**Hand-over after the visit: robot that plugs in electric cars**

The customer is a start-up that runs charging bays in car parks. Drivers forget to plug in, or can't. They want a pedestal robot arm that finds the car's inlet, opens the flap, plugs in, stays connected, then releases the plug and withdraws. The first units must be with drivers this year, then 60 a year.

**The job**
- Inlets are 0.6 to 1.0 m above the floor and 0.9 to 1.3 m ahead of the pedestal's front, with the plug level.
- Plugging in takes 140 N for about two seconds. The charging cable hangs 2 kg on the plug.
- Flaps spring open when pressed with up to 40 N.
- The car settles about 20 mm as people get in. That must not strain the inlet.
- In a power cut the arm must stay where it is.

**What it meets**
- Plug: GB/T 20234.2, seven-pole, 32 A, bought by the customer. The robot must work its release slide.
- Tool flange: ISO 9409-1-50-4-M6, as they plan other tools.
- Floor: four M16 anchors, already cast in at 340 mm front to back and 440 mm across.
- Supply: 230 V single-phase on a 16 A circuit, 1,200 W rated load.

**Limits**
- The pedestal, arm aside, fits a 600 mm square between bays.
- At most 125 kg, so that two people can place it with a trolley.
- Outdoors in rain, -20 to 45 °C.

**Money and making**
They will pay if we can build it for €28,000 each. Tooling may cost €60,000 in all. We are a machine-building shop with two fitters for this job and no assembly line, so whatever can be built and tested on a bench should be.

---

**What the plug asks of the arm**

The far, high inlet sets the reach and the push sets the torques. With the plug level and the hand hanging, the plug's tip lies 379 mm ahead of the wrist's axis and 286 mm below it. An inlet 1.3 m out and 1.0 m up then puts the wrist 1.12 m from the shoulder.

The push of 140 N acts 0.29 m below the wrist, which makes 40 N m. The cable adds 19.6 N × 0.38 m = 7 N m and the tool about 6. The wrist must hold 53 N m for the two seconds of plugging.

**Stiff arm, soft hand**

An arm of air muscles alone would suit the settling car, but a pair of muscles that fits in a 170 mm hand gives about 30 N m, and the shoulder needs nine times that. A fully geared arm would carry the load, but then a settling car works against locked gears.

I split the job. Four geared joints place the hand: a turning base, shoulder, elbow and wrist. Six tiers of folded air muscles behind the plug give it pitch, yaw and 20 mm of stretch, and they yield when the car moves.

The upper arm is 666 mm long and the forearm 546 mm, so the wrist reaches 1.21 m from the shoulder. A longer forearm would load the shoulder all the time. Instead the forearm extends by 100 mm, as a reserve for cars that stop too far out. The elbow's axis lies 49 mm below the upper arm's centre line so that the forearm can fold back.

**A pedestal that also holds the machinery**

A separate electrics box would need ground that the bays don't have. Pumps, air reservoirs, supplies and computer therefore stand in a cabinet of 480 × 380 mm. The base joint hangs through its deck, 104 mm ahead of the middle, which gains that much reach.

A thick plate column would eat into the 125 kg. The frame is 30 mm square tube with 1.5 mm skins. The base plate has ledges outside the plinth, so a wrench reaches the anchors.

**Torque, axis by axis**

Rated torque is at most the motor's × ratio × 0.7, and at most the gear's average limit.

- **Base:** 1.6 N m × 100 × 0.7 = 112, rated 100 N m. An estimated 15 kg at 1.3 m and 17 kg at 0.53 m give the stretched arm an inertia of about 30 kg m², so it gains 3.3 rad/s each second.
- **Shoulder:** 2.6 × 160 × 0.7 = 291, rated 280 N m by its gear, peak 400. Stretched out level, the same masses need 28.5 kg m × 9.81 = 280, which is all of it. Running the forearm out there would add about 15 kg × 0.1 m × 9.81 = 15 N m and overload it, so that reserve is only for a bent arm.
- **Elbow:** 1.6 × 120 × 0.7 = 134, rated 130, peak 200. In plugging at the far, low corner, 140 N × 0.60 m = 84 N m, plus about 90 of weight, makes about 175.
- **Wrist:** its flat gear limits it to 34 rated and 64 peak, against 53 in plugging.

Each pitch joint is a cast barrel between two cheeks. A crossed roller bearing takes the output side and a ball bearing the far side. Ready-made joint modules would be quicker to fit, but four of them weigh heavily on €28,000. I buy gear sets and frameless motors and make the housings.

**Keeping the arm light**

Every kilogram beyond the shoulder costs torque there. The upper arm is a 110 mm aluminium tube with a 2 mm wall; at 400 N m it sees 400,000 / 18,000 mm³ = 22 MPa. The forearm's guide sleeves are turned down between foot and bushings. The wrist's yoke and cheeks are pocketed.

**Muscles that don't burst or buckle**

A muscle is a bellows of 95 Shore A polyurethane. At 7 bar one with a mean inner radius of 18.75 mm pushes with 0.7 × π × 18.75² = 770 N; on a 42.5 mm lever that is 33 N m. Plain polyurethane would swell, so aramid cord lies in every groove and takes the hoop load, 75 N of the 450 N it can bear.

The short pitch tier carries most: 140 N × 0.175 m plus 13 N m of weight is about 38 N m against its rated 40. It gets larger muscles than the others. The five bending tiers hinge on pins in discs of 7075 aluminium; the stretch tier slides on two steel stems.

Three long muscles push the forearm out along three hardened rods in ball bushings. Telescoping tubes inside keep them from buckling.

**Opening a flap with something short**

A single cylinder with 200 mm of stroke would be longer than that itself. A three-stage telescope gives 3 × 68 = 204 mm from a 94 mm barrel. Its smallest piston, 14 mm across, pushes with 0.7 × 154 mm² = 108 N, and I rate the opener at 50 N. Run out, its rubber tip stands 26 mm ahead of the plug and meets the flap first. A small cylinder works the plug's release slide, and a depth camera above the plug finds the inlet.

**Processes for 60 a year**

- **Barrels and lid:** sand-cast A356, with draft and machined seats. From solid, most of a barrel's billet would become chips.
- **Cheeks, yokes and discs:** milled from plate. **Round joint parts:** turned.
- **Elbow and wrist shells:** nylon powder printing, which needs no tools.
- **Muscles, covers and trim band:** rubber moulding in eleven moulds. Folds must be shallow enough to strip off a mandrel.
- **Shoulder cover:** the one injection moulding, in ASA, with 0.75° of draft and slides for its side holes.

**Lines through turning joints**

Power with CAN, camera cable, pressure and vacuum climb through the base's hollow shaft and the far-side axles of shoulder and elbow. They have couplings on these two axles, so both barrels are wired on the bench and come off again. The 24 valves sit at the forearm's end, close to the muscles. Past the wrist, tubes and camera cable run in a free hose loop of 500 mm whose ends are never more than 315 mm apart.

**Staying put without power**

Spring brakes hold the geared joints: 2.4 N m × 160 = 384 N m at the shoulder, 180 at the elbow. All muscle valves are normally closed, so each muscle keeps its air.

**Assembly and service**

The fitters build the cabinet, four joints and soft hand separately and test each on the bench. The arm then grows from the base outward. The hand goes on as one unit with four screws, and two set screws then limit its stretch. Each muscle is held by one screw and one hollow air fitting. The far wrist shell lifts off to reach the valves.

**Check against the brief**

- **Inlet range:** met. The far, high corner needs 1.12 m of 1.21 m drawn in, and turns the wrist to about 80° of 90°; the near, low one folds the elbow to about 120° of 150°.
- **140 N and 2 kg:** met on peak torque only. Wrist and elbow pass their rated torque for two seconds, and the shoulder just does at the far, low corner (140 N × 0.35 m plus about 250 of weight, near 300 N m). The short pitch tier has 2 N m to spare on an estimated tool weight, so the tool must be weighed before release; if it is over a third heavier, that tier needs larger muscles.
- **Flap, 40 N:** met, rated 50 N.
- **Settling car:** to be tested; shut-in air is a spring of unknown stiffness, which must first be worked out. The stretch's 20 mm is only just the car's, so it must be drawn in when the plug goes home.
- **Power cut:** brakes hold, with 384 N m against 280 of weight at the shoulder and 180 against about 90 at the plugged-in elbow; slow leakage from the muscles is to be tested.
- **Plug, flange, anchors:** met. The clamp takes the seven-pole plug, with an 8 mm stroke for its slide; the flange has four M6 on a 50 mm circle; the anchor holes lie at 340 × 440 mm.
- **600 mm square:** met, 515 × 490 mm with the stop button.
- **125 kg:** met on an estimate of 110 kg; to be weighed.
- **1,200 W:** not shown yet. It needs a cap, still to be programmed; the draw is to be measured. The two supplies are rated 960 + 240 W. Losses, the 50 W heater and four-second peaks come on top, and at full output that is more than 1,200 W. So the computer must slow the joints whenever the four drives together would take more than 750 W from their supply. If the supplies are 90% efficient, which is assumed, the whole robot then draws at most (750 + 240) / 0.9 + 50 = 1,150 W. Below 86% the cap must come down. The cap may cost some speed.
- **Rain, -20 to 45 °C:** foam seals, lapped shells and a cabinet heater are there; to be tested, above all the cold muscles. The heater warms some 1.4 m² of steel cabinet by only 50 / (5.5 × 1.4) = 6 K, so pumps and electrics must suit about -14 °C or it must grow. Whether the fan keeps the supplies cool enough at 45 °C is to be worked out.
- **€28,000 and €60,000:** not costed. Gear sets, castings and printed shells serve them. The injection mould and eleven rubber moulds are the risk. Quotes are needed before release, with lead times, as delivery this year isn't shown either.
- **Two fitters, bench work:** bench work is met by the separate units. At 60 a year the pair has under four working days for each robot (220 / 60); the assembly time is to be worked out.

The weak spot is the shoulder: stretched level it has nothing to spare, and its load there, which rests on estimated masses, is to be measured before release. A heavier tool therefore works closer in: the computer must be programmed to keep the moment of arm and tool about the shoulder within the same 28.5 kg m. Each kilogram more at 1.3 m takes about 6 cm off that distance.

design.py (build123d, millimetres) builds the pieces and their assembly, and ends with product, the parts list, where each made piece names the folder of its shop programs. Its other words: bodies: what moves as one, the first standing still; joins: how the copies of a body hold; joints: a tree, each at 0 in the pose drawn; stops: copies that meet at the end of a range; couples: gears, screws, belts and cables; followers: pushed along until they touch; cables: drawn only; order: each copy with the way it comes from, and how far; show: about six seconds of the product at work; stands: false if it is held, hung or bolted down; mounted: what a wall, door or bench holds; slings: cloth or cord fast to two bodies; yearly: how many are made in a year; spec: the ratings, loads, sizes and flows of such a product; drives: what moves each axis; tools: tool points with their payload; unit: two parts of one bought reducer or screw; tolerances: datums, sizes and fits that matter, by piece. Part 1 of 7:

FILE: design.py
"""Pedestal charging robot: a cabinet, four geared joints, a telescopic forearm and a soft wrist of folded air muscles."""

import math
from collections import defaultdict, namedtuple
from functools import cache

from build123d import *


# Cabinet
CAB_L, CAB_W, CAB_R, SKIN_T = 480, 380, 35, 1.5
PLINTH_H, PLINTH_T, PLINTH_OUT = 200, 3, 5
BODY_H = 520
BODY_TOP = PLINTH_H + BODY_H
BASE_T, ANCHOR_AT, ANCHOR_D, ANCHOR_EDGE = 8, (170, 220), 18, 25  # four M16 floor anchors on ledges outside the plinth
POST, POST_WALL, POST_CORNER, POST_X = 30, 2.5, 6, 196  # welded frame
POST_Y = CAB_W / 2 - SKIN_T - POST / 2
DECK_Z, DECK_T = BODY_TOP, 10
DECK_TOP = DECK_Z + DECK_T
RAIL_Z, PANEL_HOLE_X = (235, 690), 140
PANEL_W, PANEL_T = 310, 2
DIN_Z, DIN_L, DIN_HOLE_X, TERMINAL_PITCH = (620, 470), 300, 140, 15
TRAY_L, TRAY_W, TRAY_T, TRAY_LAP = 336, 280, 3, 18
DOOR_W, DOOR_Z, DOOR_T, DOOR_FOLD, DOOR_GAP = 355, (220, 718), 2, 14, 2
HINGE_AT, HINGE_Z, HINGE_HOLES = (-170.5, -183.5), (250, 626), (32, 54)
LATCH_X, LATCH_Z, LATCH_SIZE, LOCK_DROP = 103, 458, (35, 93), 30
WINDOW_Z, WINDOW_SIZE, READER_Z, READER_D = 646, (80, 19), 570, 76
FAN_AT, FILTER_AT, FAN_SIZE, FAN_PITCH, FAN_HOLE = (-50, 600), (-50, 300), 92, 82.5, 86  # y, z in the rear face
STOP_BUTTON_AT = (70, 660)
LID_H, LID_WALL, LID_SKIRT, LID_INSET, LID_OUT, LID_BORE = 47, 5, 29, 6, 1, 186
FOAM, FOAM_GAP = 3, 2  # foam strips are drawn free, and are squeezed by a third
JAMB_W, JAMB_DEPTH, JAMB_FOAM, TONGUE_T = 12, 6, 5.5, 4
LID_Z = BODY_TOP + FOAM_GAP
RIVET_NUTS = {4: (6, 10), 5: (7, 12)}  # thread: hole and length
LID_SCREWS = [(x, y) for x in (-190, 0, 190) for y in (-150, 150)]
TANK_D, TANK_L, TANK_Y, TANK_FEET = 100, 230, 60, 130
PUMP_AT, PUMP_FEET = ((-25, -62), (-25, 48)), (110, 76)
REGULATOR_AT, HEATER_AT, TRAY_GLAND_AT, TRAY_HOSE_AT = (120, 330), (-110, 300), (-125, 100), (120, 0)
CHOPPER_AT, DUMP_VALVES_AT = (-35, 300), ((45, 345), (45, 272))

A1_X, A2_Z = 104, 946
UPPER_ARM, ELBOW_DROP, UPPER_RISE = 666, 49, 41.3
FOREARM, FOREARM_LIFT, FOREARM_FALL = 546, 16, 42.5
A1_RANGE, A2_RANGE, A3_RANGE, A4_RANGE = 150, (-20, 90), (0, 150), 90
OVERRUN, FOREARM_STROKE = 3, 100
WRIST_OVERRUN = 0.5  # with its pin's play the wrist stops at 91.8, before the soft cap meets the fork

# Joint frames: barrel, crossed roller ring, seal, far bearing, stub axle and stop groove
Size = namedtuple("Size", "outside bore ring roller roller_z seal screw circle web flange_screw flange_circle flange_count pin far stub_bore stub_flange stub_circle stop_r stop_span stop stop_depth")
LARGE = Size(131, 110, 16, (70, 100, 13), 7, (78, 90, 5), 4, 120, 12, 6, 58, 8, 12, (60, 78, 10), 48, 82, 72, 48.5, 156, 12, 8.5)
SMALL = Size(101, 84, 12, (40, 65, 10), 6, (46, 56, 4), 3, 92, 8, 5, 30, 6, 8, (30, 42, 7), 20, 50, 41, 34, 2 * (A4_RANGE + WRIST_OVERRUN), 8, 5.5)
RING_SCREWS, STUB_SCREWS, CLAMP_GAP, PILOT_PLAY, BOND_LINE = 6, 4, 0.2, 0.04, 0.1
SHOULDER_GAP, ELBOW_GAP, WRIST_GAP, STUB_SEAT = 172, 156, 116, 12
BARREL_DRAFT, CAST_STOCK, NECK_BLEND = 1.2, 2.5, 2.5
STOP_PLAY, STOP_CENTRE, CAP_DOWEL, CAP_DOWEL_SINK = 1.5, 90, 4, 3

# Drives: strain wave component set and frameless motor, catalogue sizes
Drive = namedtuple("Drive", "size spline spline_w spline_circle spline_screw spline_count cup cup_l boss boss_t boss_bore boss_circle boss_screw boss_count wave_w stator rotor stack winding winding_gap mount_circle mount_screw mount_start flange_start pilot")
D32 = Drive(LARGE, 110, 20, 100, 5, 16, 83, 44, 54, 6, 24, 40, 8, 8, 14, 85, 52, 28, 4, 2.5, 100, 5, 0, 22.5, 22)
D25 = Drive(LARGE, 85, 15, 75, 4, 16, 65, 37, 41, 5, 20, 30, 6, 8, 11, 85, 52, 17, 4, 3, 100, 5, 22.5, 0, 19)
D20 = Drive(SMALL, 70, 6, 62, 3, 12, 51, 14, 34, 3, 12, 24, 5, 6, 5, 60, 36, 16, 3, 2.5, 76, 3, 0, 30, 15)
ADAPTER_T, ADAPTER_PILOT, PLATE_T, RETAINER_T, CUP_WALL, CUP_FLANGE, CUP_FLOOR, MOUNT_SCREWS = 3, 2.5, 8, 1.5, 3, 4, 9, 8
SHAFT_BEARING, SHAFT_BORE, WAVE_SEAT, ROTOR_SEAT, TAIL_SEAT, SHAFT_FLAT = (25, 37, 7), 19, 22, 28, 24, 10.5
BEARING_BORE, FLOATING_BORE = SHAFT_BEARING[1] - 0.012, SHAFT_BEARING[1] + 0.02  # N7 in front; G7 behind, where the wave spring pushes the ring
WINDING_HOLE, LEAD_HOLE, LEAD_SLEEVE_L, TORQUE_PIN = 9, 7, 4.5, 6
BRAKE_D, BRAKE_T, ENCODER_T, STANDOFF_L, STANDOFF_STUD = 66, 11, 2, 6, 18
BOARD_D, BOARD_BORE, BOARD_CIRCLE, BOARD_T, VALVE_BOARD_D, VALVE_BOARD_BORE = 78, 20, 58, 1.6, 86, 24
PHASE_ANGLES, PHASE_PAD_AT, FET_AT, LEAD_PAD_HOLE, BUS_PADS_APART = (80, 120, 160), 34, 22, 3, 7
BRIDGE_PAD, BRIDGE_ARM = 2, (7, 9.5)  # the gap pad's thickness, and the heat bridge's arm above the board
SOCKETS = {"bus in": (24, 212), "bus out": (24, 272), "motor sensors": (33.5, 242), "joint encoder": (20, 317), "logic in": (31, -35), "logic out": (31, 35)}  # radius and angle on the driver board
BUS_SOCKET_AT, LOGIC_SOCKET_AT, FLAT_SOCKET_AT, SENSOR_SOCKET_AT = 17.5, 26, 36, (30, -24)  # on the valve board
LINES_ABREAST, LINES_BUNDLED, SLACK_LOOP = (-9.5, 9.5, -3, 3), ((-2.5, -2.5), (2.5, 2.5), (3.6, -2.6), (-2.6, 3.6)), 36  # bus, camera, air and vacuum
SUPPLY_TUBE, MUSCLE_TUBE, CAMERA_CABLE, BUS_CORES, WRIST_CORES = 4, 2, 4, (3.3, 3.3, 2.5), (2, 2, 2.5)  # cores: ground, 48 V, and the thin ones in one sleeve
ANCHOR_LEG, ANCHOR_FOOT, ANCHOR_SEAT, MAST_D, MAST_H, FLUTE_AT, FLUTE_ANGLES, TIE_AT, TIE = (3.6, 3.5, 1.5), 7, 2, 8, 14, 4.2, (212, 268, 350), 10, (1, 2.5)  # on the boards that turn
COIL_R, COIL_TURNS, COIL_FROM, COIL_LAY = 18, 2, (150, 10), ((1.6, -1.7), (1.6, 1.7), (-1, 0))  # in a large stub axle's bore: where it begins, and each core's place in the bundle
BUS_COUPLING, CAMERA_COUPLING, COUPLING_AT, SUPPLY_UNION, SUPPLY_UNION_AT = (16, 20, 9), (10, 30), 32, (9, 26), (35, 5)  # in-line plugs and unions, on the stub axles' flanges

# Base joint and shoulder
TABLE_Z, TABLE_D, TABLE_T, TABLE_BORE = 772, 250, 14, 40
BASE_ROLLER, BASE_SEAL, BASE_ROLLER_Z, BASE_ADAPTER_T = (120, 150, 16), (128, 140, 5), 8, 6
FOOT_PILOT, FOOT_CIRCLE, FOOT_FLANGE, FOOT_T, FOOT_SCREWS = 180, 220, 238, 12, 12
HUB_CIRCLE, HUB_CLAMP_CIRCLE, BASE_RING_CIRCLE, BASE_STOP_R, BASE_NECK, HUB_RECESS = 96, 106, 166, 82, 126, 60
TUBE_D, TUBE_WALL, TUBE_RISE = 18, 1, 12  # it ends above the turntable, out of any water
FOOT_R, FOOT_H, HOOD_R, HOOD_Y, HOOD_EDGE, COVER_WALL = 139, 46, 75, 122, 18, 3
HOOD_DRAFT, HOOD_PILLAR = 0.75, 18
HOOD_FLARE_ROWS = [(-4, 21), (0, 12), (4, 7.3), (10, 3.8), (17, 1.9), (26, 0.4)]  # height over the foot, and how far it stands out
POCKET_Z, POCKET_R, LINER_T, CHEEK_SEAL_W = 856, 14, 2.5, 5
BEZEL_D, BEZEL_NOTCH, CAP_D, CAP_HOLE = 114, (3, 2), 95, 109
HOOD_SCREWS = [(x, 864) for x in (-53, 53)]
SHOULDER_CHEEK_T, SHOULDER_CHEEK_R, CHEEK_SCREW_X, CHEEK_PIN_X = 16, 64, (-51, -17, 17, 51), (-34, 34)
CHEEK_WINDOW_Z, LINER_POST_X, LINER_POST_L = 836, 62, 60

# Upper arm and elbow; stations are measured from the shoulder's axis, the fork from the elbow's
ARM_D, ARM_WALL, ARM_FROM, ARM_TO, COLLAR_W, BAND_W, BAND_SEAT = 110, 2, 77, 510, 7, 9, 100
ARM_NECK, ARM_PILOT, ARM_CIRCLE, ARM_HOLLOW, ARM_SCREWS, COLLAR_BORE = 104, 74, 86, 68, 8, 100
ARM_PIN, ARM_PIN_AT, ARM_PIN_ANGLES, KEY_HOLE = 5, 25, (67.5, 112.5, 157.5), 11  # on the far side
# A fork's skin is faired along rows, from its neck to the section through its axis, which is revolved into the nose. Each row: the section's ends on back and belly (x, z twice),
# its half width, and how full its two halves are, from an ellipse (0) to a superellipse with the fork's powers across and upward (1).
Fork = namedtuple("Fork", "rows powers")
ELBOW_FORK = Fork(((-148, 105, -148, -7, 56, 0, 0), (-141, 105, -141, -7, 56, 0, 0), (-133, 105, -134, -7, 56, 0, 0), (-129, 106, -129, -7, 64, 0.1, 0.03), (-124, 108, -122, -6, 82, 0.4, 0.2),
                   (-116, 110, -112, -6, 101, 0.9, 0.55), (-102, 111, -99, -6, 113, 1.2, 0.85), (-75, 113, -85, -6, 115, 1.2, 1), (-42, 112, -71, -12, 115, 1.2, 1), (-6, 96, -62, -30, 115, 1.1, 1),
                   (22, 71, -53, -44, 115, 1, 1), (44, 52, -44, -52, 115, 1, 1)), (10, 3.2))
ELBOW_MOUTH, ELBOW_SEAM = ((-10, 30), (-71, 0)), [(-150, 16), (-129, 16), (-110, 52), (-92, 66), (-60, 66)]  # where back and belly end; the shells' seam, along the belly's far edge
SHELL_LAP, SEAM_GAP, SCREW_SEAT_Y, LINER_SEAT = 5, 0.5, 103, 10
ELBOW_SCREWS, ELBOW_SCREW_FAR = [(-54, 90), (-60, 5), (11, -23)], (26, -48)  # the far one
ELBOW_CHEEK_T, YOKE_X, YOKE_HOLLOW, YOKE_SCREW_Z, YOKE_PIN_Z, ELBOW_WINDOW = 12, (-104, -82), 92, (-34, 0, 34), (-17, 17), (-66, 56)
ELBOW_CHEEK = (62, [(-34, 99), (-103, 97), (-103, 4), (-64, 0)], (30, 14, 14, 14))  # nose radius, corners and their radii
YOKE_SECTION = [(45, -1.5), (ELBOW_GAP / 2, 4), (ELBOW_GAP / 2, 97), (45, 100)]  # half of it

# Forearm; stations are measured from the elbow's axis
FORE_NECK, FORE_FACE, FORE_PILOT, FORE_CIRCLE, FORE_HOLLOW = 96, 80, 70, 80, 62
FORE_D, FORE_LIP, RIBS_FROM, RIBS_TO, FORE_RIBS, RIB_DEPTH = 142, 136, 166, 375, 25, 6
ROOT_AT, ROOT_T, ROOT_CIRCLE, END_AT, END_T = 148, 12, 120, 385, 9
GUIDE_R, GUIDE_ANGLES, SLEEVE_D, SLEEVE_BORE, SLEEVE_CIRCLE, SEAT_DEPTH = 43, (60, 180, 300), 34, 22, 28, 3
SLEEVE_FOOT, SLEEVE_TAPER, SLEEVE_WAIST, SLEEVE_HEAD = 20, 8, 27, 32  # lengths and diameters
ROD_D, ROD_BORE, BUSHING, BUSHING_PITCH, STOP_WASHER = 16, 7, (16, 28, 37), 49, (8.4, 21, 4)
STOP_RING, BUSHING_SINK = (17, 28, 2.5), 0.5  # the stop washer lands on this ring, which bears on the bushing's steel shell and spares its wiper
FORE_MUSCLE_AT, FORE_CREST, FORE_FOLD_DEPTH, FORE_FLANK, FORE_FOLDS, FORE_COLLAR, HARNESS_BORE = 38, 22, 6.8, 1.2, 50, 1.2, 28
FORE_SENSOR_AT, RANGER_D, RANGER_L = (-7, 56), 6, 12  # optical distance sensors
CORE_D, CORE_WALL, CORE_NOSE, INNER_CORE_D, INNER_CORE_WALL, INNER_CORE_L, CORE_HUB, CORE_PORT = 26, 1.3, 8, 23, 1, 198, 4, (4, 12)  # the port's diameter and height
PILLAR_L, PILLAR_AT, VALVE_STANDOFF = 70, (42, 32), 12
GASKET_T, GASKET_GAP, GASKET_W = 1.5, 1, 5  # foam gaskets are drawn free, and hard stops leave them this gap
HOSE_AT, DRAIN_AT, DRAIN_D = 429, (67, -12, 455), 8
MANIFOLD, CHANNELS, VALVE_PITCH, GALLERY_AT, BANK_SCREW_Y, MANIFOLD_SCREW_Y = (24, 100, 20), 12, 7, 7, 45.5, 21
# The hose is a free loop of 500 beside the wrist. Its ends are never more than 315 apart, and the wrist's whole range bends it to a radius of 45 at the least.
HOSE_D, HOSE_BORE, HOSE_BOW = 15, 11.5, [(-160, 90, 38), (-210, 92, 8), (-234, 93, -24), (-245, 95, -76), (-235, 97, -120), (-206, 99, -150), (-169, 100, -161), (-95, 101, -164)]
HOSE_ELBOW, HOSE_LEAN = (14, 2, 10, 19), 15  # the elbows' bend radius, collar, socket and outside; the upper one leans back

# Wrist; the fork is measured from the wrist's axis
WRIST_FORK = Fork(tuple((x, z, x, -z, y, full, full) for x, y, z, full in (
    (-152, 71, 71, 0), (-140, 69, 69, 0), (-127, 68, 67, 0.01), (-113, 68, 66, 0.03), (-102, 73, 66, 0.09), (-92, 81, 67, 0.3), (-81, 84, 66, 0.8), (-62, 85, 63, 1), (-40, 85, 61.5, 1), (-14, 85, 60, 1), (0, 85, 60, 1))), (30, 7))
WRIST_SEAM, WRIST_BROW = [(-155, 30), (-138, 30), (-98, 52), (-50, 52)], (1, 25)  # the shells' seam, along the back's far edge; over the yoke's face they end in a lip so thick, bevelled so steeply
WRIST_R, WRIST_BACK, WRIST_CHEEK_T, WRIST_YOKE_T, WRIST_ROOM_Y, WRIST_SEAT_Y = 56.5, 59.5, 14, 16, 81.5, 81
WRIST_SCREWS = [(-59, -35), (-59, 35), (35, 0)]
WRIST_YOKE_SCREW_Z, WRIST_YOKE_PIN_Z, VENT_Z = (-48, -16, 16, 48), (-32, 32), 42
WRIST_WEB, CHEEK_WEB, YOKE_POCKETS = 5, 4, [(46, 42, 8, (0, 36)), (13, 56, 6, (35, 0))]  # what the pockets leave; each pair's width, height, corner and place
WRIST_GROOVE, WRIST_CORES_Y, WRIST_CORES_AT, WRIST_SPIRAL = 12, 69, (-2.8, 0, 2.8), (10, 29, 74.2)  # the wrist motor's cores: in the cheek's groove, and their spiral's radii and plane
CHEEK_POCKETS = {-1: (38.5, 27, [(32, 296)]), 1: (41, 22, [(32, 118), (210, 30), (300, 28)])}  # radius, width, and each arc's start and span
PEDESTAL, PEDESTAL_FACE, PEDESTAL_FOOT, PEDESTAL_SCREWS = (92, 56), 64, (124, 40, 4), [(a, b) for a in (-56, 56) for b in (-12, 12)]

# Soft section; heights are measured down from the wrist's axis
SOFT_D, CAP_RIM, CAP_SKIRT, CAP_CEILING, CAP_CROWN = 170, 76, 92, 73, 126
CAP_POCKET, CAP_POCKET_AT, CAP_WELL_D, CAP_WELL_AT, CAP_WEB = (46, 15, 6), 9.5, 26, (36, 31), 3  # pockets in its ceiling, and what they leave
RING_TOP, RING_H, RING_SEAT, RING_HOSE = 144, 29, 162, 162
SHORT_COVER_R, SHORT_RIBS, SHORT_RIB_DEPTH, HALF_RIB_AT = 79, 3, 8, 3  # full ribs, between two half ones
LONG_COVER_R, LONG_RIBS, LONG_RIB_DEPTH, LONG_COVER_SAG = (80, 77), 15, 7, 16  # its crests at ring and cone; how far its middle lies behind the chord
LONG_COVER_WALL = (2.1, 1.2, 1.5)  # along a radius: at the grooves in front and behind, and what the crests have more; the flanks are about 1 all round
CUFF_SEAT, CUFF_BORE, CUFF_L, CUFF_WALL, CUFF_BAND = 143, 140.6, 3.5, 1.5, (0.5, 5)  # the long cover's spigot on the cone, and its band's section
RING_MOUTH, RING_LEDGE, RING_BEAD, SPREADER = 149, 2, (2.4, 2), (0.4, 3.5)  # its upper bead hooks over the middle ring's ledge, where a spring band spreads it
INNER_CUFF_WALL, CUFF_SQUEEZE = 2.5, 0.3
# The other two covers end in flanges that turn inward. A screwed ring squeezes each onto a rim, behind which its bead hooks
Cuff = namedtuple("Cuff", "seat rim bead clamp")  # diameters: the cuff's bore, inside the rim, inside the bead, and the clamp's two
FORE_CUFF, SHORT_CUFF = Cuff(FORE_LIP, 127, 122, (122, 130)), Cuff(RING_SEAT, 151, 146, (139, 156))
COVER_RIM, COVER_FLANGE, BEAD_PLAY, CLAMP_LIFT, CLAMP_TOP, CAP_PILLAR_L = 1.4, 2, 0.2, 3, 6, 15  # the clamp's two faces are measured from the floor inside the rim
ROOT_EARS, END_EARS, SHORT_EARS = (52, (33, 87, 153)), (57, (27, 86, 155)), (65, (27, 63, 117, 153))  # radius, and angles to each side
EAR_W, EAR_BLEND, CLINCH_HOLE = 11, 3, 4.2
SOFT_GRIP, CUFF_LAND = 0.08, 2  # rubber is moulded so much tighter than its seat; beside a cuff, its band closes on a land
COVER_FOLD = 0.7  # inside, a straight cover's ribs have this share of their depth, so that they strip off the mandrel
BEND = 56
# A tier of two muscles: from their seats to the hinge, where its lugs begin, the muscles' lever, the radius of their crests, seats and lips, and a fold's flank and depth
Tier = namedtuple("Tier", "reach lug_at lever crest lobe lip flank depth", defaults=[6])
LIP_R, LARGE_LIP_R, FORE_LIP_R = 15.3, 18.3, 13.7
STRETCH_TIER, SHORT_PITCH, SHORT_YAW = Tier(13.5, 0, 42.5, 23.5, 23.5, LIP_R, 1.3), Tier(16, 51.5, 36.5, 28, 28, LARGE_LIP_R, 1.4), Tier(16, 51.5, 42.5, 23.5, 23.5, LIP_R, 1.3)
LONG_PITCH, LONG_YAW = Tier(36, 17, 37.5, 25, 21.5, LIP_R, 1.1, 7.5), Tier(27, 17, 38, 24, 22, LIP_R, 1.2)
# At 45 degrees a pitch tier leaves 18.7 at its inner edge, where the folds lie shut at 18.
STRETCH_FOLDS, SHORT_FOLDS, LONG_FOLDS, STAYED_ROOTS, STAY_Y = 5, 4, 7, (2, 3, 4), 9
CREST_WALL, ROOT_WALL, LIP_T, LIP_GRIP, LIP_SQUEEZE = 2, 1.5, 1.3, 3, 0.2
OUTER_CREST_WALL = 3  # the outer pitch muscle never lies shut, and strips off its mandrel better with shallower grooves
RIDGE_LAND, CORD_D, CORD_TURNS, CORD_TUCK = 0.6, 0.6, 2, 4.5  # each crease ends in a land, and on those outside lie turns of cord, which take the hoop load
PLATE_HUB, PLATE_H, PLATE_RIM, PLATE_WEB, BANJO = 19.9, 7, 0.8, 3, 10
DISC_HUB, DISC_FLOOR, SEAT_LAP, DISC_BORE, POCKET_PLAY, POCKET_FILLET, HORN_CUT, LOBE_BLEND = 96, 3.5, 5, 14, 1, 1, 11, 9
SADDLE = 4  # the long stage's two discs have their lower seats sunk so much further
TOP_DISC_HUB, TOP_DISC_BORE, DISC_RIB, RIB_L, RIB_SIZE, RIB_PLAY, BANJO_SINK = 116, 9, 2.5, (102, 115), (64, 8), 2, 1.8  # the two top discs carry most and pass fewest lines; a rib backs each pair of seats
LUG_T, LUG_W, LUG_TIP, LUG_PLAY, HINGE_PIN, HINGE_BUSH, HINGE_SENSOR_D = 6, 12, 5.5, 0.2, 6, 8, 9
STRETCH, STEM_D, STEM_BORE, STEM_L, STEM_FOOT, STEM_SPIGOT = 20, 12, 7, 70, (26, 3), 10
STEM_BUSH, STEM_BUSH_L, UPPER_BUSH_AT, LOWER_BUSH_AT, CARRIER_D = 14, 12, 53, 88, 18  # to the bushes' lower ends
DOG_AT, DOG_D, DOG_L, DOG_SLOT, STRETCH_SENSOR_AT = 57, 3.5, 20, 1.8, (37, -36)
MIDDLE_VENTS, INLET_NOTCH = (10, 112), (22, 69)  # diameter and circle of the holes that pass air from cover to cover; width and root of the notch for the hose
SHORT_BEND, YAW_BEND, LONG_BEND = 15, 30, (-60, 90)  # from straight; the long stage backward and forward

# Tool; measured from a point just behind its flange, x along the plug
TOOL_AT = (95.5, -306.5)  # from the wrist's axis
CONE_FROM, CONE_RING, CONE_TO, CONE_D, CONE_END_D = 23, 34, 58, 146, 108
TOOL_DISC_D, TOOL_DISC_T, TOOL_DISC_CIRCLE = 126, 4.5, 110
CONE_POCKETS = ((56, 10, 62, 5), (40, 13, 54, 4))  # in the disc's seat and in the floor: radius, width, span and depth
FLANGE_CIRCLE, FLANGE_PILOT, FLANGE_PIN, FLANGE_T = 50, 31.5, 6, 7  # ISO 9409-1-50-4-M6
TOOL_W, BLOCK_H, BLOCK_T, BLOCK_SCREW_AT, SIDE_T = 64, 76, 14, 28, 3
PLUG_Z, PLUG_REAR, PLUG_STEP, PLUG_FRONT, PLUG_TIP, PLUG_D, PLUG_REAR_D, NOSE_D = 21, 74, 164, 249, 283, 57, 46, 51
NOSE_FLAT, POWER_SOCKETS, PILOT_SOCKETS = 44, [(0, 0), (0, -16), (0, 16), (13.9, -8), (13.9, 8)], [(-11.2, -8), (-11.2, 8)]  # GB/T 20234.2; down and across
PLUG_LUG_AT, PLUG_LUG_D, PLUG_SEAM = (166, 3), 8, 0.5
OUTLET_X, OUTLET_ANGLE, OUTLET_D, OUTLET_L, OUTLET_TAIL = 200, 44, 50, 108, (22, 40)
CLAMP_X, CLAMP_SCREW_X, CLAMP_SCREW_Y, CLAMP_SIDE_SCREWS, CLAMP_FLOOR = (102, 134), (106.5, 129.5), 27.5, [(114, 11), (122, 11)], -7
BACKSTOP_T, BACKSTOP_BORE, BACKSTOP_SCREW_Z, LATCH_AXIS_Z, LATCH_STROKE = 8, 32, (20, 40), 56, 8
CAMERA_X, CAMERA_Y, CAMERA_Z, CAMERA_NOTCH, CAMERA_FACET = (119, 163), 76, (39, 91), (36, 61), (17, 5)
CAMERA_HEEL, CAMERA_POCKET, CAMERA_CORNER, CAMERA_BODY = (10, 20), ((36.5, 112), (28, 130)), 5.5, (24, 102, 23)
LENS_Y, LENS_Z, LENS_BEZEL, LENS_SEAT, LENS_GLASS, LENS_SLOT, SLOT_Z = 42, 79, (15, 1.5), 12, (10, 1), (66, 7), 83  # the slot between the eyes is the projector's
SIDE_OUTLINE = [(-17, -38), (41, 47), (100, 47), (116, 35), (180, 35), (180, -8), (122, -8), (117, -48), (74, -55), (30, -45), (-2, -44)]
SIDE_FLANGE, BEND_RELIEF = ((126, 180), -8, 17), (4, 2)  # its ends, underside and width
SHIELD_OUTLINE = [(-29, 13), (-2, 30), (22, 41), (128, 39), (82, -2), (22, 0), (-4, 4)]
SHIELD_CORNERS, SHIELD_CROWN, SHIELD_EDGE, SHIELD_RIM_Y = (6, 40, 30, 6, 6, 60, 30), ((-28, -84), (65, -95), (130, -92)), 4.5, -74  # the crown is seen from above
SHIELD_SWAGE, SWAGE_DEPTH, SHIELD_WIRE_AT = ((25, -4), (45, 21), (80, 31)), 1.5, (67, 18)
SHIELD_ROOF, SHIELD_FOOT, SHIELD_SCREW_Z, SHIELD_CONE_AT, SHIELD_BOSS = ((48, 112), 33), (98, 28), 8, (9, 31), 12
SHIELD_NOTCH = ((55, 84), (-84, SHIELD_RIM_Y + 1), (-5, 1.6))  # its lower rim ends blunt beside the barrel
PADDLE_AT, PADDLE_LEAN, PADDLE_FLARE, PADDLE_FOLD, PADDLE_T = (82, -91, -3), 42, 18, 17, 2  # its root edge begins here, and leans so
PADDLE_OUTLINE, PADDLE_SCREWS = [(0, 0), (24, 6), (29, 22), (31, 42), (26, 85), (0, 60)], [(6, 14), (6, 42)]  # across the root edge, and along it
OPENER_AT, OPENER_DIP, OPENER_D, OPENER_HEEL, OPENER_HEAD, OPENER_TIP = (4, -70, -1), 12, 31, (33, 36, 5), (30, 5), (15, 6)  # the heel's diameter, length and edge
# The opener's three stages: shank, piston, and the flange of the bush that guides the shank
Sleeve = namedtuple("Sleeve", "shank piston flange")
OPENER_STAGES = {"outer": Sleeve(24, 27, 30), "middle": Sleeve(18, 20, 26), "inner": Sleeve(12, 14, 20)}
OPENER_STROKE, OPENER_FLOOR, PISTON_L, GUIDE_L, GUIDE_FLANGE, SLIDING_PLAY, OPENER_PORT = 68, 4, 15, 6, 1, 0.08, 6
SEAL_CORD, SEAL_GROOVE, SEAL_AT = 1.5, (2, 1.3), 3  # O-rings; their groove's width, and its depth under the bore
CRADLE_OUTLINE, CRADLE_Y, CRADLE_RING, CRADLE_SCREWS = [(14, -16), (19, -39), (86, -57), (99, -57), (99, -34)], -85, (37, 79, 91), [(32, -34), (72, -45)]
SKID_PATH, SKID_W, SKID_T, SKID_SCREW_AT, SKID_BUFFER = [(-3, -52), (28, -65), (101, -54)], 30, 2, (13, 7), ((13, -34), (12, 14))  # the buffer's root, and its size
TOOL_COUPLING_AT, UNION_AT, UNION = (56, -22), ((52, -10), (52, -19)), (6, 18)  # inside the side plates
INSERT, PRINTED_SEAT, CRADLE_WALL, OPENER_SENSOR = (5.7, 4), 5, 2, (16, 6, 8)
STRAP_W, STRAP_T, STRAP_POST, STRAP_CROWN, STRAP_ARCH, STRAP_FRONT = 22, 3, (44, 67), (56, 96), (76, 83), (64, 81, 87)  # at the front: foot, underside and top

# ISO metric screws: pitch, clearance hole, counterbore, head diameter
METRIC = {3: (0.5, 3.4, 6.5, 5.5), 4: (0.7, 4.5, 8, 7), 5: (0.8, 5.5, 9.5, 8.5), 6: (1, 6.6, 11, 10), 8: (1.25, 9, 14.5, 13),
          10: (1.5, 11, 17.5, 16), 12: (1, 12.5, 20, 18), 16: (1.5, 16.5, 26, 24)}  # the last two are fine threads

# Frames of the links: X runs along the link, Y along the joint's axis
BASE = Pos(A1_X, 0, 0)
SHOULDER = BASE * Pos(0, 0, A2_Z)
UPPER = SHOULDER * Rot(0, -UPPER_RISE, 0)
ELBOW = UPPER * Pos(UPPER_ARM, 0, -ELBOW_DROP)
FORE = ELBOW * Rot(0, UPPER_RISE + FOREARM_FALL, 0)
WRIST = FORE * Pos(FOREARM, 0, FOREARM_LIFT)
HAND = WRIST * Rot(0, 90 - FOREARM_FALL, 0)
# Frames of round pieces: Z runs along the link
ALONG_UPPER = UPPER * Rot(0, 90, 0)
ALONG_FORE = FORE * Pos(0, 0, FOREARM_LIFT) * Rot(0, 90, 0)
TABLE = BASE * Pos(0, 0, TABLE_Z)
SOFT = Pos(WRIST.position)
# The spine's six discs. Z is 0 on a disc's lower seats, or a saddle's height under them; its upper seats are sunk past them.
SLIDE_DISC = SOFT * Pos(0, 0, SEAT_LAP - CAP_CEILING - 2 * STRETCH_TIER.reach)
SHORT_DISC = SLIDE_DISC * Pos(0, 0, SEAT_LAP - 2 * SHORT_PITCH.reach)
MIDDLE_DISC = SHORT_DISC * Pos(0, 0, SEAT_LAP - 2 * SHORT_YAW.reach)
PITCH_TIER = Pos(0, 0, -LONG_PITCH.reach) * Rot(0, -BEND / 2, 0) * Pos(0, 0, SEAT_LAP - LONG_PITCH.reach)
UPPER_DISC = MIDDLE_DISC * PITCH_TIER
UPPER_SEATS = UPPER_DISC * Pos(0, 0, SADDLE)
LOWER_DISC = UPPER_SEATS * Pos(0, 0, SEAT_LAP - 2 * LONG_YAW.reach)
LOWER_SEATS = LOWER_DISC * Pos(0, 0, SADDLE)
TOOL_DISC = LOWER_SEATS * PITCH_TIER
CONE = TOOL_DISC * Pos(0, 0, LONG_PITCH.reach - SEAT_LAP) * Rot(180, 0, 0)
FLANGE = CONE * Pos(0, 0, CONE_TO)
TOOL = SOFT * Pos(TOOL_AT[0], 0, TOOL_AT[1])

UP, DOWN, FRONT, REAR, NEAR, FAR = (0, 0, 1), (0, 0, -1), (1, 0, 0), (-1, 0, 0), (0, -1, 0), (0, 1, 0)
STANDING, HANGING = (Align.CENTER, Align.CENTER, Align.MIN), (Align.CENTER, Align.CENTER, Align.MAX)


# Features that many pieces share. A spot is a place on a face, with its Z pointing out of the metal.

def spot(x, y, z, out=UP):
    return Plane((x, y, z), z_dir=out).location


def polar(radius, angle):
    return radius * math.cos(math.radians(angle)), radius * math.sin(math.radians(angle))


def bolt_circle(circle, count, z, out=UP, start=0):
    return [spot(*polar(circle / 2, start + 360 * k / count), z, out) for k in range(count)]


def sunk(spots, depth):
    return [s * Pos(0, 0, -depth) for s in spots]


def facing(spots, depth=0):
    """The same spots as the mating piece has them, or as they are on the far side of a wall."""
    return [s * Pos(0, 0, -depth) * Rot(180, 0, 0) for s in spots]


Hole = namedtuple("Hole", "spot d depth kind")
HOLES = []  # the hole table that the programs are written from


def drill(spots, d, depth, kind="drill"):
    HOLES.extend(Hole(s, d, depth, kind) for s in spots)
    with Locations(*spots):
        Cylinder(d / 2, depth, align=HANGING, mode=Mode.SUBTRACT)


def ream(spots, d, depth, blind=False):
    drill(spots, d, depth, "ream")
    if blind:
        drill(spots, d - 0.2, depth + 1, "pilot")


def tap(spots, m, depth, blind=True):
    drill(spots, m, depth, "tap")
    if blind:
        drill(spots, m - METRIC[m][0], depth + 2.5 * METRIC[m][0], "pilot")


def clear(spots, m, depth, sink=0):
    drill(spots, METRIC[m][1], depth)
    if sink:
        drill(spots, METRIC[m][2], sink)


def rivet_holes(spots, m, depth):
    drill(spots, RIVET_NUTS[m][0], depth)


def boss(spots, d, height, mode=Mode.ADD):
    with Locations(*spots):
        Cylinder(d / 2, height, align=STANDING, mode=mode)


def block(x, y, z, mode=Mode.ADD):
    with Locations((min(x), min(y), min(z))):
        Box(*(abs(b - a) for a, b in (x, y, z)), align=Align.MIN, mode=mode)


def turn(points, edge=0.5, mode=Mode.ADD):
    """Revolves an outline of (diameter, z) about Z; its square outside corners get a lead-in chamfer."""
    corners = [Vector(d / 2, z) for d, z in points]
    sense = sum(a.cross(b).Z for a, b in zip(corners, corners[1:] + corners[:1]))
    outline = []
    for before, here, after in zip(corners[-1:] + corners, corners, corners[1:] + corners[:1]):
        a, b = here - before, after - here
        square = a.normalized().cross(b.normalized()).Z * math.copysign(1, sense) > 0.95
        cut = edge if square and here.X > 0 and min(a.length, b.length) > 2.5 * edge else 0
        outline += [here - a.normalized() * cut, here + b.normalized() * cut] if cut else [here]
    with BuildSketch(Plane.XZ) as section:
        Polygon(*(outline if sense > 0 else outline[::-1]), align=None)
    revolve(section.sketch, Axis.Z, mode=mode)


def ring(inside, outside, z0, z1, edge=0, mode=Mode.ADD):
    turn([(inside, z0), (outside, z0), (outside, z1), (inside, z1)], edge, mode)


def side_view(y):
    """The plane at y, drawn on as (x, z)."""
    return Plane.XZ.offset(-y)


def sweep_y(sketch, y0, y1, mode=Mode.ADD):
    return extrude(side_view(y0) * sketch, abs(y1 - y0), dir=FAR if y1 > y0 else NEAR, mode=mode)


def sweep_z(sketch, z0, z1, mode=Mode.ADD):
    return extrude(Plane.XY.offset(z0) * sketch, abs(z1 - z0), dir=UP if z1 > z0 else DOWN, mode=mode)


def sweep_x(sketch, x0, x1, mode=Mode.ADD):
    return extrude(Plane.YZ.offset(x0) * sketch, abs(x1 - x0), dir=FRONT if x1 > x0 else REAR, mode=mode)


def pad(width, height, corner=0, at=(0, 0)):
    with BuildSketch() as sketch:
        with Locations(at):
            if corner >= min(width, height) / 2:
                SlotOverall(max(width, height), min(width, height), rotation=90 * (height > width))
            elif corner:
                RectangleRounded(width, height, corner)
            else:
                Rectangle(width, height)
    return sketch.sketch


def round_pad(d):
    with BuildSketch() as sketch:
        Circle(d / 2)
    return sketch.sketch


def shape(points, corner=0):
    with BuildSketch() as sketch:
        with BuildLine():
            Polyline(*points, close=True)
        make_face()
        if corner:
            fillet(sketch.vertices(), corner)
    return sketch.sketch


def cheek_outline(radius, points, corners):
    """A round nose about the origin, joined by tangents to points that run anticlockwise behind it; corners: their radii."""
    def touch(p, side):
        return polar(radius, math.degrees(math.atan2(p[1], p[0]) + side * math.acos(radius / math.hypot(*p))))
    first, last = touch(points[0], -1), touch(points[-1], 1)
    with BuildSketch() as sketch:
        with BuildLine():
            Polyline(first, *points, last)
            ThreePointArc(last, (radius, 0), first)
        make_face()
        for point, corner in zip(points, corners):
            if corner:
                fillet(sketch.vertices().sort_by_distance(point)[0], corner)
    return sketch.sketch


def faired(rows, steps=3):
    """Rows at close steps along the cubic spline that the given ones steer."""
    rows = [[2 * a - b for a, b in zip(*rows[:2])], *rows, [2 * b - a for a, b in zip(*rows[-2:])]]
    weights = [((1 - t) ** 3, 4 - 6 * t * t + 3 * t ** 3, 1 + 3 * (t + t * t - t ** 3), t ** 3) for t in (k / steps for k in range(steps))]
    return [[sum(w * size for w, size in zip(four, sizes)) / 6 for sizes in zip(*rows[k:k + 4])] for k in range(len(rows) - 3) for four in weights] + [rows[-2]]


def fork_section(fork, back, belly, half, *fullness):
    """A section's two halves, each a spline from cheek to cheek whose points lie closer at the corners."""
    middle, up, edges = Vector(back.X + belly.X, 0, back.Y + belly.Y) / 2, Vector(back.X - belly.X, 0, back.Y - belly.Y) / 2, []
    for way, full in zip((1, -1), fullness):
        (across, upward), points = (2 + (power - 2) * full for power in fork.powers), []
        for angle in range(0, 181, 9):
            (wide, high), reach = polar(1, angle + 8 * math.sin(math.radians(4 * angle))), 1.5
            for _ in range(30):
                a, b = abs(reach * wide) ** across, abs(reach * high) ** upward
                reach *= 1 - (a + b - 1) / (across * a + upward * b)
            points.append(middle + (up * high + Vector(FAR) * half * wide) * reach * way)
        tangent = up.normalized() * way * (points[1] - points[0]).length
        edges.append(Edge.make_spline(points, [tangent, -tangent], parameters=list(range(len(points))), scale=False))
    return edges


@cache
def fork_body(fork, wall=0):
    """A fork's outer body, or the room inside that wall."""
    rows, sections = [(Vector(row[:2]), Vector(row[2:4]), *row[4:]) for row in faired(fork.rows)], []
    for before, (back, belly, half, *fullness), after in zip(rows[:1] + rows, rows, rows[1:] + rows[-1:]):
        flare = math.atan2(after[2] - before[2], ((after[0] - before[0]).length + (after[1] - before[1]).length) / 2)
        inward, ahead = (belly - back).normalized() * wall, Vector(wall * math.sin(flare), 0)
        sections.append(fork_section(fork, back + inward + ahead, belly - inward + ahead, half - wall * math.cos(flare), *fullness))
    crown = sections[-1][0]
    with BuildPart() as body:
        loft([Face(Wire(section)) for section in sections])
        revolve(Face(Wire([crown, Edge.make_line(crown @ 1, crown @ 0)])), Axis.Y, 180)
    return body.part


def near_share(seam, z, reach):
    """The room that a fork's near shell takes between two heights: up to the seam as seen from above, and so far past it."""
    (start, _), (end, _) = seam[0], seam[-1]
    sweep_z(shape([(start, -200), (200, -200), (200, reach - 1), (end, reach - 1), *((x, y + reach) for x, y in seam[::-1])]), *z)


def fork_shell(fork, side, shares, lapped):
    """One of a fork's two shells, still solid. shares: the seam and its heights, on the back and on the belly. In so many of them the near shell's tongue lies under the far one, bedded in non-setting sealant."""
    play = side * SEAM_GAP / 2
    with BuildPart() as share:
        for seam, z in shares:
            near_share(seam, z, play)
    with BuildPart() as tongue:
        for seam, z in shares[:lapped]:
            near_share(seam, z, SHELL_LAP + play)
        add(fork_body(fork, COVER_WALL / 2 - play), mode=Mode.INTERSECT)
    with BuildPart() as shell:
        add(fork_body(fork))
        add(share.part, mode=Mode.INTERSECT if side < 0 else Mode.SUBTRACT)
        add(tongue.part, mode=Mode.ADD if side < 0 else Mode.SUBTRACT)
        split(bisect_by=Plane.YZ.offset(fork.rows[0][0] + 1))
    return shell.part


def arc_slot(radius, width, start, span):
    with BuildSketch() as slot:
        SlotArc(CenterArc((0, 0), radius, start, span, mode=Mode.PRIVATE), width)
    return slot.sketch


def stop_groove(radius, width, centre, span, z):
    sweep_z(arc_slot(radius, width, centre - span / 2, span), *z, Mode.SUBTRACT)


def bent_strip(points, thickness, radius):
    """The section of a bent sheet whose outer face runs through the points, turning left."""
    with BuildSketch() as section:
        with BuildLine():
            FilletPolyline(*points, radius=radius + thickness)
            offset(amount=thickness, side=Side.LEFT)
        make_face()
    return section.sketch


# Cabinet

POSTS = [(x, y) for x in (-POST_X, POST_X) for y in (-POST_Y, POST_Y)]
OPENING = DOOR_W / 2 + DOOR_GAP
POST_FACE = POST_X - POST / 2
PANEL_Y = POST_Y - POST / 2
PLINTH_L, PLINTH_W = CAB_L + 2 * PLINTH_OUT, CAB_W + 2 * PLINTH_OUT
TRAY_SCREWS = [spot(x * (TRAY_L - TRAY_LAP) / 2, y * (TRAY_W / 2 - 40), 0) for x in (-1, 1) for y in (-1, 1)]
TANK_SCREWS = [spot(x, 0, 0) for x in (-TANK_FEET, TANK_FEET)]
PUMP_SCREWS = [spot(x * PUMP_FEET[0] / 2, y * PUMP_FEET[1] / 2, 0) for x in (-1, 1) for y in (-1, 1)]
LID_PILLAR_L = LID_Z + LID_H - LID_WALL - DECK_TOP
FAN_SCREWS = [spot(x * FAN_PITCH / 2, y * FAN_PITCH / 2, 0) for x in (-1, 1) for y in (-1, 1)]
PANEL_SCREWS = [spot(x, -PANEL_T, z, NEAR) for x in (-PANEL_HOLE_X, PANEL_HOLE_X) for z in RAIL_Z]
DIN_SCREWS = [spot(x, -PANEL_T, z, NEAR) for x in (-DIN_HOLE_X, DIN_HOLE_X) for z in DIN_Z]
BRACKET_SCREWS = [spot(x + side * 25, -PANEL_T, z, NEAR) for x, z in (REGULATOR_AT, HEATER_AT, CHOPPER_AT, *DUMP_VALVES_AT) for side in (-1, 1)]
HINGE_SCREWS = [(15.5, 15), (15.5, 24)]
DOOR_STUDS, DOOR_SCREWS = ([spot(HINGE_AT[0] + 1, 0, z + up, NEAR) for up in HINGE_HOLES] for z in HINGE_Z)
LATCH_SCREWS = [spot(0, 16, z, FAR) for z in (5, 33)]
EARTH_STUDS = [spot(POST_FACE, POST_Y, 560, REAR), spot(-POST_FACE, -POST_Y + 6, 560, FRONT), spot(-120, DOOR_T - CAB_W / 2, 560, FAR)]
FRONT_SKIN_PATH = [(OPENING, -CAB_W / 2), (CAB_L / 2, -CAB_W / 2), (CAB_L / 2, CAB_W / 2), (OPENING, CAB_W / 2)]
REAR_SKIN_PATH = [(OPENING, CAB_W / 2), (-CAB_L / 2, CAB_W / 2), (-CAB_L / 2, -CAB_W / 2), (-OPENING, -CAB_W / 2)]
PLINTH_SEAM = PLINTH_L / 2 - CAB_R - 6  # the halves meet beside two opposite corners
PLINTH_PATH = [(-PLINTH_SEAM, -PLINTH_W / 2), (PLINTH_L / 2, -PLINTH_W / 2), (PLINTH_L / 2, PLINTH_W / 2), (PLINTH_SEAM, PLINTH_W / 2)]
DOOR_PATH = [(DOOR_FOLD, DOOR_Z[1]), (0, DOOR_Z[1]), (0, DOOR_Z[0]), (DOOR_FOLD, DOOR_Z[0])]
SILL_PATH = [(20, DOOR_Z[0] - DOOR_GAP - PLINTH_H), (0, DOOR_Z[0] - DOOR_GAP - PLINTH_H), (0, 0)]
STRIKE_PATH = [(-JAMB_W, 0), (0, 0), (0, 16)]

JAMB_Z = DOOR_Z[0] + 2 * DOOR_T, DOOR_Z[1] - 2 * DOOR_T
HINGE_NUTS = [spot(POST / 2, HINGE_AT[1] + POST_Y + y, z + up - BASE_T, FRONT) for z in HINGE_Z for y, up in HINGE_SCREWS]


def rear_face(y, z, depth=0):
    return Plane((-CAB_L / 2 + depth, y, z), x_dir=FAR, z_dir=REAR).location


@cache
def make_base_plate():
    with BuildPart() as plate:
        sweep_z(pad(PLINTH_L, PLINTH_W, CAB_R), 0, BASE_T)
        sweep_z(pad(*(2 * (at + ANCHOR_EDGE) for at in ANCHOR_AT), ANCHOR_EDGE), 0, BASE_T)
        drill([spot(x * ANCHOR_AT[0], y * ANCHOR_AT[1], BASE_T) for x in (-1, 1) for y in (-1, 1)], ANCHOR_D, BASE_T)
        sweep_z(pad(2 * TANK_FEET - 50, 220, 30), 0, BASE_T, Mode.SUBTRACT)  # for the mains conduit and the reservoirs' drains
        tap([Pos(0, y, BASE_T) * s for y in (-TANK_Y, TANK_Y) for s in TANK_SCREWS], 6, BASE_T, False)
    return plate.part


def square_tube(length):
    sweep_z(pad(POST, POST, POST_CORNER), 0, length)
    sweep_z(pad(POST - 2 * POST_WALL, POST - 2 * POST_WALL, POST_CORNER - POST_WALL), 0, length, Mode.SUBTRACT)


@cache
def make_post(hinged=False):
    with BuildPart() as post:
        square_tube(DECK_Z - BASE_T)
        if hinged:
            rivet_holes(HINGE_NUTS, 4, POST_WALL + 1)
    return post.part


def make_hinge_post():
    return make_post(True)


@cache
def make_cross_rail():
    with BuildPart() as rail:
        square_tube(2 * POST_FACE)
        rivet_holes([spot(0, -POST / 2, POST_FACE + x, NEAR) for x in (-PANEL_HOLE_X, PANEL_HOLE_X)], 5, POST_WALL + 1)
    return rail.part


@cache
def make_deck():
    with BuildPart() as deck:
        sweep_z(pad(CAB_L - 12, CAB_W - 12, CAB_R - 6), 0, DECK_T)
        drill([spot(A1_X, 0, DECK_T)], FOOT_PILOT, DECK_T)
        sweep_z(pad(140, 250, 30, (-125, 0)), 0, DECK_T, Mode.SUBTRACT)
        tap([BASE * s for s in bolt_circle(FOOT_CIRCLE, FOOT_SCREWS, DECK_T, start=15)], 8, DECK_T, False)
        tap([spot(x, y, DECK_T) for x, y in LID_SCREWS], 5, DECK_T, False)
    return deck.part


@cache
def make_plinth_half():
    with BuildPart() as half:
        sweep_z(bent_strip(PLINTH_PATH, PLINTH_T, CAB_R - PLINTH_T), 0, PLINTH_H - PLINTH_T - BASE_T)
    return half.part


@cache
def make_plinth_top():
    with BuildPart() as top:
        sweep_z(pad(PLINTH_L, PLINTH_W, CAB_R), 0, PLINTH_T)
        for at in POSTS:
            sweep_z(pad(POST + 0.2, POST + 0.2, POST_CORNER, at), 0, PLINTH_T, Mode.SUBTRACT)
        sweep_z(pad(TRAY_L - 2 * TRAY_LAP, TRAY_W - 2 * TRAY_LAP, 10), 0, PLINTH_T, Mode.SUBTRACT)
        rivet_holes(sunk(TRAY_SCREWS, -PLINTH_T), 5, PLINTH_T)
    return top.part


@cache
def make_front_skin():
    with BuildPart() as skin:
        sweep_z(bent_strip(FRONT_SKIN_PATH, SKIN_T, CAB_R - SKIN_T), PLINTH_H, BODY_TOP)
        sweep_x(pad(*WINDOW_SIZE, WINDOW_SIZE[1], (0, WINDOW_Z)), CAB_L / 2 - SKIN_T, CAB_L / 2, Mode.SUBTRACT)
        drill([spot(CAB_L / 2, 0, READER_Z, FRONT)], READER_D, SKIN_T)
    return skin.part


@cache
def make_rear_skin():
    with BuildPart() as skin:
        sweep_z(bent_strip(REAR_SKIN_PATH, SKIN_T, CAB_R - SKIN_T), PLINTH_H, BODY_TOP)
        for at in (FAN_AT, FILTER_AT):
            drill([rear_face(*at)], FAN_HOLE, SKIN_T)
            clear([rear_face(*at) * s for s in FAN_SCREWS], 4, SKIN_T)
        drill([rear_face(*STOP_BUTTON_AT)], 22.3, SKIN_T)  # IEC 60947 panel hole
    return skin.part


@cache
def make_sill():
    with BuildPart() as sill:
        sweep_x(bent_strip(SILL_PATH, SKIN_T, SKIN_T), -OPENING, OPENING)
    return sill.part


@cache
def make_strike():
    """The jamb on the lock's side: its face carries a seal, and the tongue turns in behind it."""
    with BuildPart() as strike:
        sweep_z(bent_strip(STRIKE_PATH, DOOR_T, DOOR_T), *JAMB_Z)
    return strike.part


@cache
def make_door():
    with BuildPart() as door:
        sweep_x(bent_strip(DOOR_PATH, DOOR_T, DOOR_T), -DOOR_W / 2, DOOR_W / 2)
        sweep_y(pad(LATCH_SIZE[0] - 6, LATCH_SIZE[1] - 6, 4, (LATCH_X, LATCH_Z)), 0, DOOR_T, Mode.SUBTRACT)
        ream(DOOR_STUDS, 3, DOOR_T)
        clear(DOOR_SCREWS, 3, DOOR_T)
    return door.part


LID_LEAN = LID_SKIRT * math.tan(math.radians(1.5))
LID_ROWS = [(0, 0), (LID_SKIRT, LID_LEAN), (LID_H, LID_INSET + LID_LEAN)]


def lid_loft(rows, mode=Mode.ADD):
    """rows: heights, and how far the outline stands in from the rim's."""
    loft([Plane.XY.offset(z) * pad(CAB_L + 2 * (LID_OUT - inset), CAB_W + 2 * (LID_OUT - inset), CAB_R + LID_OUT - inset) for z, inset in rows], ruled=True, mode=mode)


@cache
def lid_casting():
    with BuildPart() as lid:
        lid_loft(LID_ROWS)
        lid_loft([(0, LID_WALL), (LID_SKIRT - 1, LID_WALL + LID_LEAN), (LID_H - LID_WALL, LID_INSET + LID_WALL)], Mode.SUBTRACT)
        fillet([e for e in lid.edges() if abs(e.center().Z - LID_H + LID_WALL) < 0.01], 3)
        with Locations((A1_X, 0, LID_H - LID_WALL)):
            Cone(LID_BORE / 2 + 0.3, LID_BORE / 2, LID_WALL, align=STANDING, mode=Mode.SUBTRACT)
    return lid.part


@cache
def make_lid():
    with BuildPart() as lid:
        add(lid_casting())
        clear([spot(x, y, LID_H) for x, y in LID_SCREWS], 5, LID_WALL)
    return lid.part


@cache
def make_mounting_plate():
    with BuildPart() as plate:
        sweep_y(pad(PANEL_W, RAIL_Z[1] - RAIL_Z[0] + 20, 4, (0, sum(RAIL_Z) / 2)), 0, -PANEL_T)
        clear(PANEL_SCREWS, 5, PANEL_T)
        rivet_holes(DIN_SCREWS + BRACKET_SCREWS, 4, PANEL_T)
    return plate.part


@cache
def make_pump_tray():
    with BuildPart() as tray:
        sweep_z(pad(TRAY_L, TRAY_W, 6), 0, TRAY_T)
        clear(sunk(TRAY_SCREWS, -TRAY_T), 5, TRAY_T)
        rivet_holes([Pos(x, y, TRAY_T) * s for x, y in PUMP_AT for s in PUMP_SCREWS], 5, TRAY_T)
        drill([spot(*at, TRAY_T) for at in (TRAY_GLAND_AT, TRAY_HOSE_AT)], 30, TRAY_T)
    return tray.part


@cache
def make_sensor_window():
    with BuildPart() as window:
        sweep_z(pad(WINDOW_SIZE[0] + 16, WINDOW_SIZE[1] + 16, 8), -2, 0)
        sweep_z(pad(WINDOW_SIZE[0] - 0.8, WINDOW_SIZE[1] - 0.8, WINDOW_SIZE[1]), 0, SKIN_T + 0.5)
    return window.part


@cache
def make_reader_disc():
    with BuildPart() as disc:
        turn([(0, -2), (READER_D + 16, -2), (READER_D + 16, 0), (READER_D - 0.8, 0), (READER_D - 0.8, SKIN_T), (0, SKIN_T)])
    return disc.part



@cache
def make_hinge_bracket():
    wall = -POST_FACE - HINGE_AT[0]
    with BuildPart() as bracket:
        block((wall, wall + 3), (11, 20), (0, 29))
        block((wall, 4), (13.5, 16.5), (0, 10))
        block((1.5, 4), (0.5, 16.5), (0, 10))
        boss([Pos()], 8, 10)
        boss([Pos()], 4, 24)
        clear([spot(wall + 3, y, z, FRONT) for y, z in HINGE_SCREWS], 4, 3)
    return bracket.part


@cache
def make_hinge_leaf():
    face = -CAB_W / 2 + DOOR_T - HINGE_AT[1]
    with BuildPart() as leaf:
        ring(4.1, 8, 10, 24)
        block((-4, 7), (face, face + 2), (10, 60))
        clear([spot(1, face, z, NEAR) for z in HINGE_HOLES], 3, 2)
    return leaf.part


@cache
def make_latch_housing():
    with BuildPart() as housing:
        sweep_y(pad(*LATCH_SIZE, 8), 0, -3)
        sweep_y(pad(LATCH_SIZE[0] - 6.4, LATCH_SIZE[1] - 6.4, 4), 0, 16)
        sweep_y(pad(LATCH_SIZE[0] - 14, LATCH_SIZE[1] - 16, 8), -3, 5, Mode.SUBTRACT)
        drill([spot(0, 0, -LOCK_DROP, NEAR)], 14.1, 16)
        drill(LATCH_SCREWS, 4, 9)
    return housing.part


@cache
def make_latch_bracket():
    with BuildPart() as bracket:
        block((-19, 19), (DOOR_T, 18), (-2, 40))
        block((-17, 17), (DOOR_T, 16), (-2, 40), Mode.SUBTRACT)
        clear(sunk(LATCH_SCREWS, -2), 4, 2)
    return bracket.part


@cache
def make_lock_barrel():
    with BuildPart() as barrel:
        boss([spot(0, 1, 0, FAR)], 14, 15)
        boss([spot(0, 1, 0, FAR)], 18, 4)
        sweep_y(pad(6, 6), 16, 15.8 + TONGUE_T)
        block((-0.8, 0.8), (1, 4), (-4, 4), Mode.SUBTRACT)
        drill([spot(0, 15.8 + TONGUE_T, 0, FAR)], 4, 10)
    return barrel.part


@cache
def make_lock_tongue():
    """Cranked forward to the jamb, with a ramp on its leading edge that draws the door in."""
    grip = JAMB_DEPTH + DOOR_T
    face = [(-8, 16), (26, 16), (40, grip), (73, grip)]
    with BuildPart() as tongue:
        sweep_z(shape(face + [(x, y + TONGUE_T) for x, y in face[::-1]]), -8, 8)
        sweep_x(shape([(grip, 8), (grip + 4, 17), (grip + 4 + TONGUE_T, 17), (grip + TONGUE_T, 8)]), 58, face[-1][0])
        sweep_y(pad(6.1, 6.1), 16, 16 + TONGUE_T, Mode.SUBTRACT)
    return tongue.part


@cache
def make_rim_seal():
    """Z is 0 on the lid's rim."""
    with BuildPart() as seal:
        sweep_z(pad(CAB_L + 1, CAB_W + 1, CAB_R + 0.5), 0, -FOAM)
        sweep_z(pad(CAB_L - 13, CAB_W - 13, CAB_R - 6.5), 0, -FOAM, Mode.SUBTRACT)
    return seal.part


@cache
def make_door_edge_seal():
    with BuildPart() as seal:
        sweep_z(pad(DOOR_W, 8), 0, FOAM)
    return seal.part


@cache
def make_jamb_seal():
    """Y is 0 on the jamb; the shut door presses it to 4."""
    with BuildPart() as seal:
        block((-JAMB_W, -2 * DOOR_T), (0, -JAMB_FOAM), JAMB_Z)
    return seal.part


@cache
def make_hinge_seal():
    """Y is 0 on the door's face. It stands 5 past the door's edge, and the post presses that to 3.5."""
    edge = -DOOR_W / 2
    with BuildPart() as seal:
        sweep_z(shape([(edge - 3.8, DOOR_T), (edge + 10, DOOR_T), (edge + 10, DOOR_T + 4.5), (edge - 5, DOOR_T + 4.5), (edge - 5, DOOR_T + 3)]), *JAMB_Z)
        for z in HINGE_Z:
            block((edge + 2.5, edge + 10), (0, DOOR_FOLD), (z - 1, z + 61), Mode.SUBTRACT)
    return seal.part


@cache
def rivet_nut(m):
    """Z is 0 at its flush head."""
    outside, length = RIVET_NUTS[m]
    with BuildPart() as nut:
        turn([(m + 0.6, 0), (outside, 0), (outside, -length), (m, -length), (m, -m), (m + 0.6, -m)], 0)
    return nut.part


@cache
def make_din_rail():
    """EN 60715 top-hat rail, 35 x 7.5."""
    half = [(0, 13.5), (-6.5, 13.5), (-6.5, 17.5), (-7.5, 17.5), (-7.5, 12.5), (-1, 12.5)]
    with BuildPart() as rail:
        sweep_x(shape(half + [(y, -z) for y, z in half[::-1]]), -DIN_L / 2, DIN_L / 2)
        clear([spot(x, 0, 0, FAR) for x in (-DIN_HOLE_X, DIN_HOLE_X)], 4, 1)
    return rail.part


@cache
def rail_device(width, height, depth):
    """A case that clips on the top-hat rail, with terminal steps above and below."""
    with BuildPart() as case:
        block((0, width), (-3, -depth + 18), (-height / 2, height / 2))
        block((0, width), (-3, -depth), (-height / 2 + 18, height / 2 - 18))
        block((0, width), (-6.5, -7.5), (-17.5, 17.5), Mode.SUBTRACT)
        block((0, width), (-3, -7.5), (-16.9, 16.9), Mode.SUBTRACT)
        for side in (-1, 1):  # frees the two catches
            block((0, width), (-3, -22), (side * 19, side * 21), Mode.SUBTRACT)
            block((0, width), (-7.5, -22), (side * 16.5, side * 17.5), Mode.SUBTRACT)
        drill([spot(width * (k + 0.5) / (width // TERMINAL_PITCH), 18 - depth, z * (height / 2 - 9), NEAR) for k in range(width // TERMINAL_PITCH) for z in (-1, 1)], 6, 5)
    return case.part


@cache
def make_reservoir():
    with BuildPart() as tank:
        with Locations((0, 0, TANK_D / 2 + 8)):
            Cylinder(TANK_D / 2, TANK_L, rotation=(0, 90, 0))
        fillet(tank.edges().filter_by(GeomType.CIRCLE), 30)
        block((-TANK_FEET - 10, TANK_FEET + 10), (-15, 15), (0, 3))
        for x in (-70, 70):
            block((x - 10, x + 10), (-15, 15), (3, 14))
        boss([spot(x, 0, TANK_D) for x in (40, 70)], 14, 20)
        clear(sunk(TANK_SCREWS, -3), 6, 3)
    return tank.part


@cache
def make_pump():
    with BuildPart() as pump:
        sweep_z(pad(PUMP_FEET[0] + 20, PUMP_FEET[1] + 16, 8), 0, 4)
        block((-35, 35), (-25, 25), (4, 25))
        boss([spot(-75, 0, 50, FRONT)], 64, 150)
        for x in (-55, 55):
            sweep_z(pad(46, 46, 8, (x, 0)), 60, 112)
        boss([spot(-55, 0, 104, FRONT)], 10, 145)
        clear(sunk(PUMP_SCREWS, -4), 5, 4)
    return pump.part
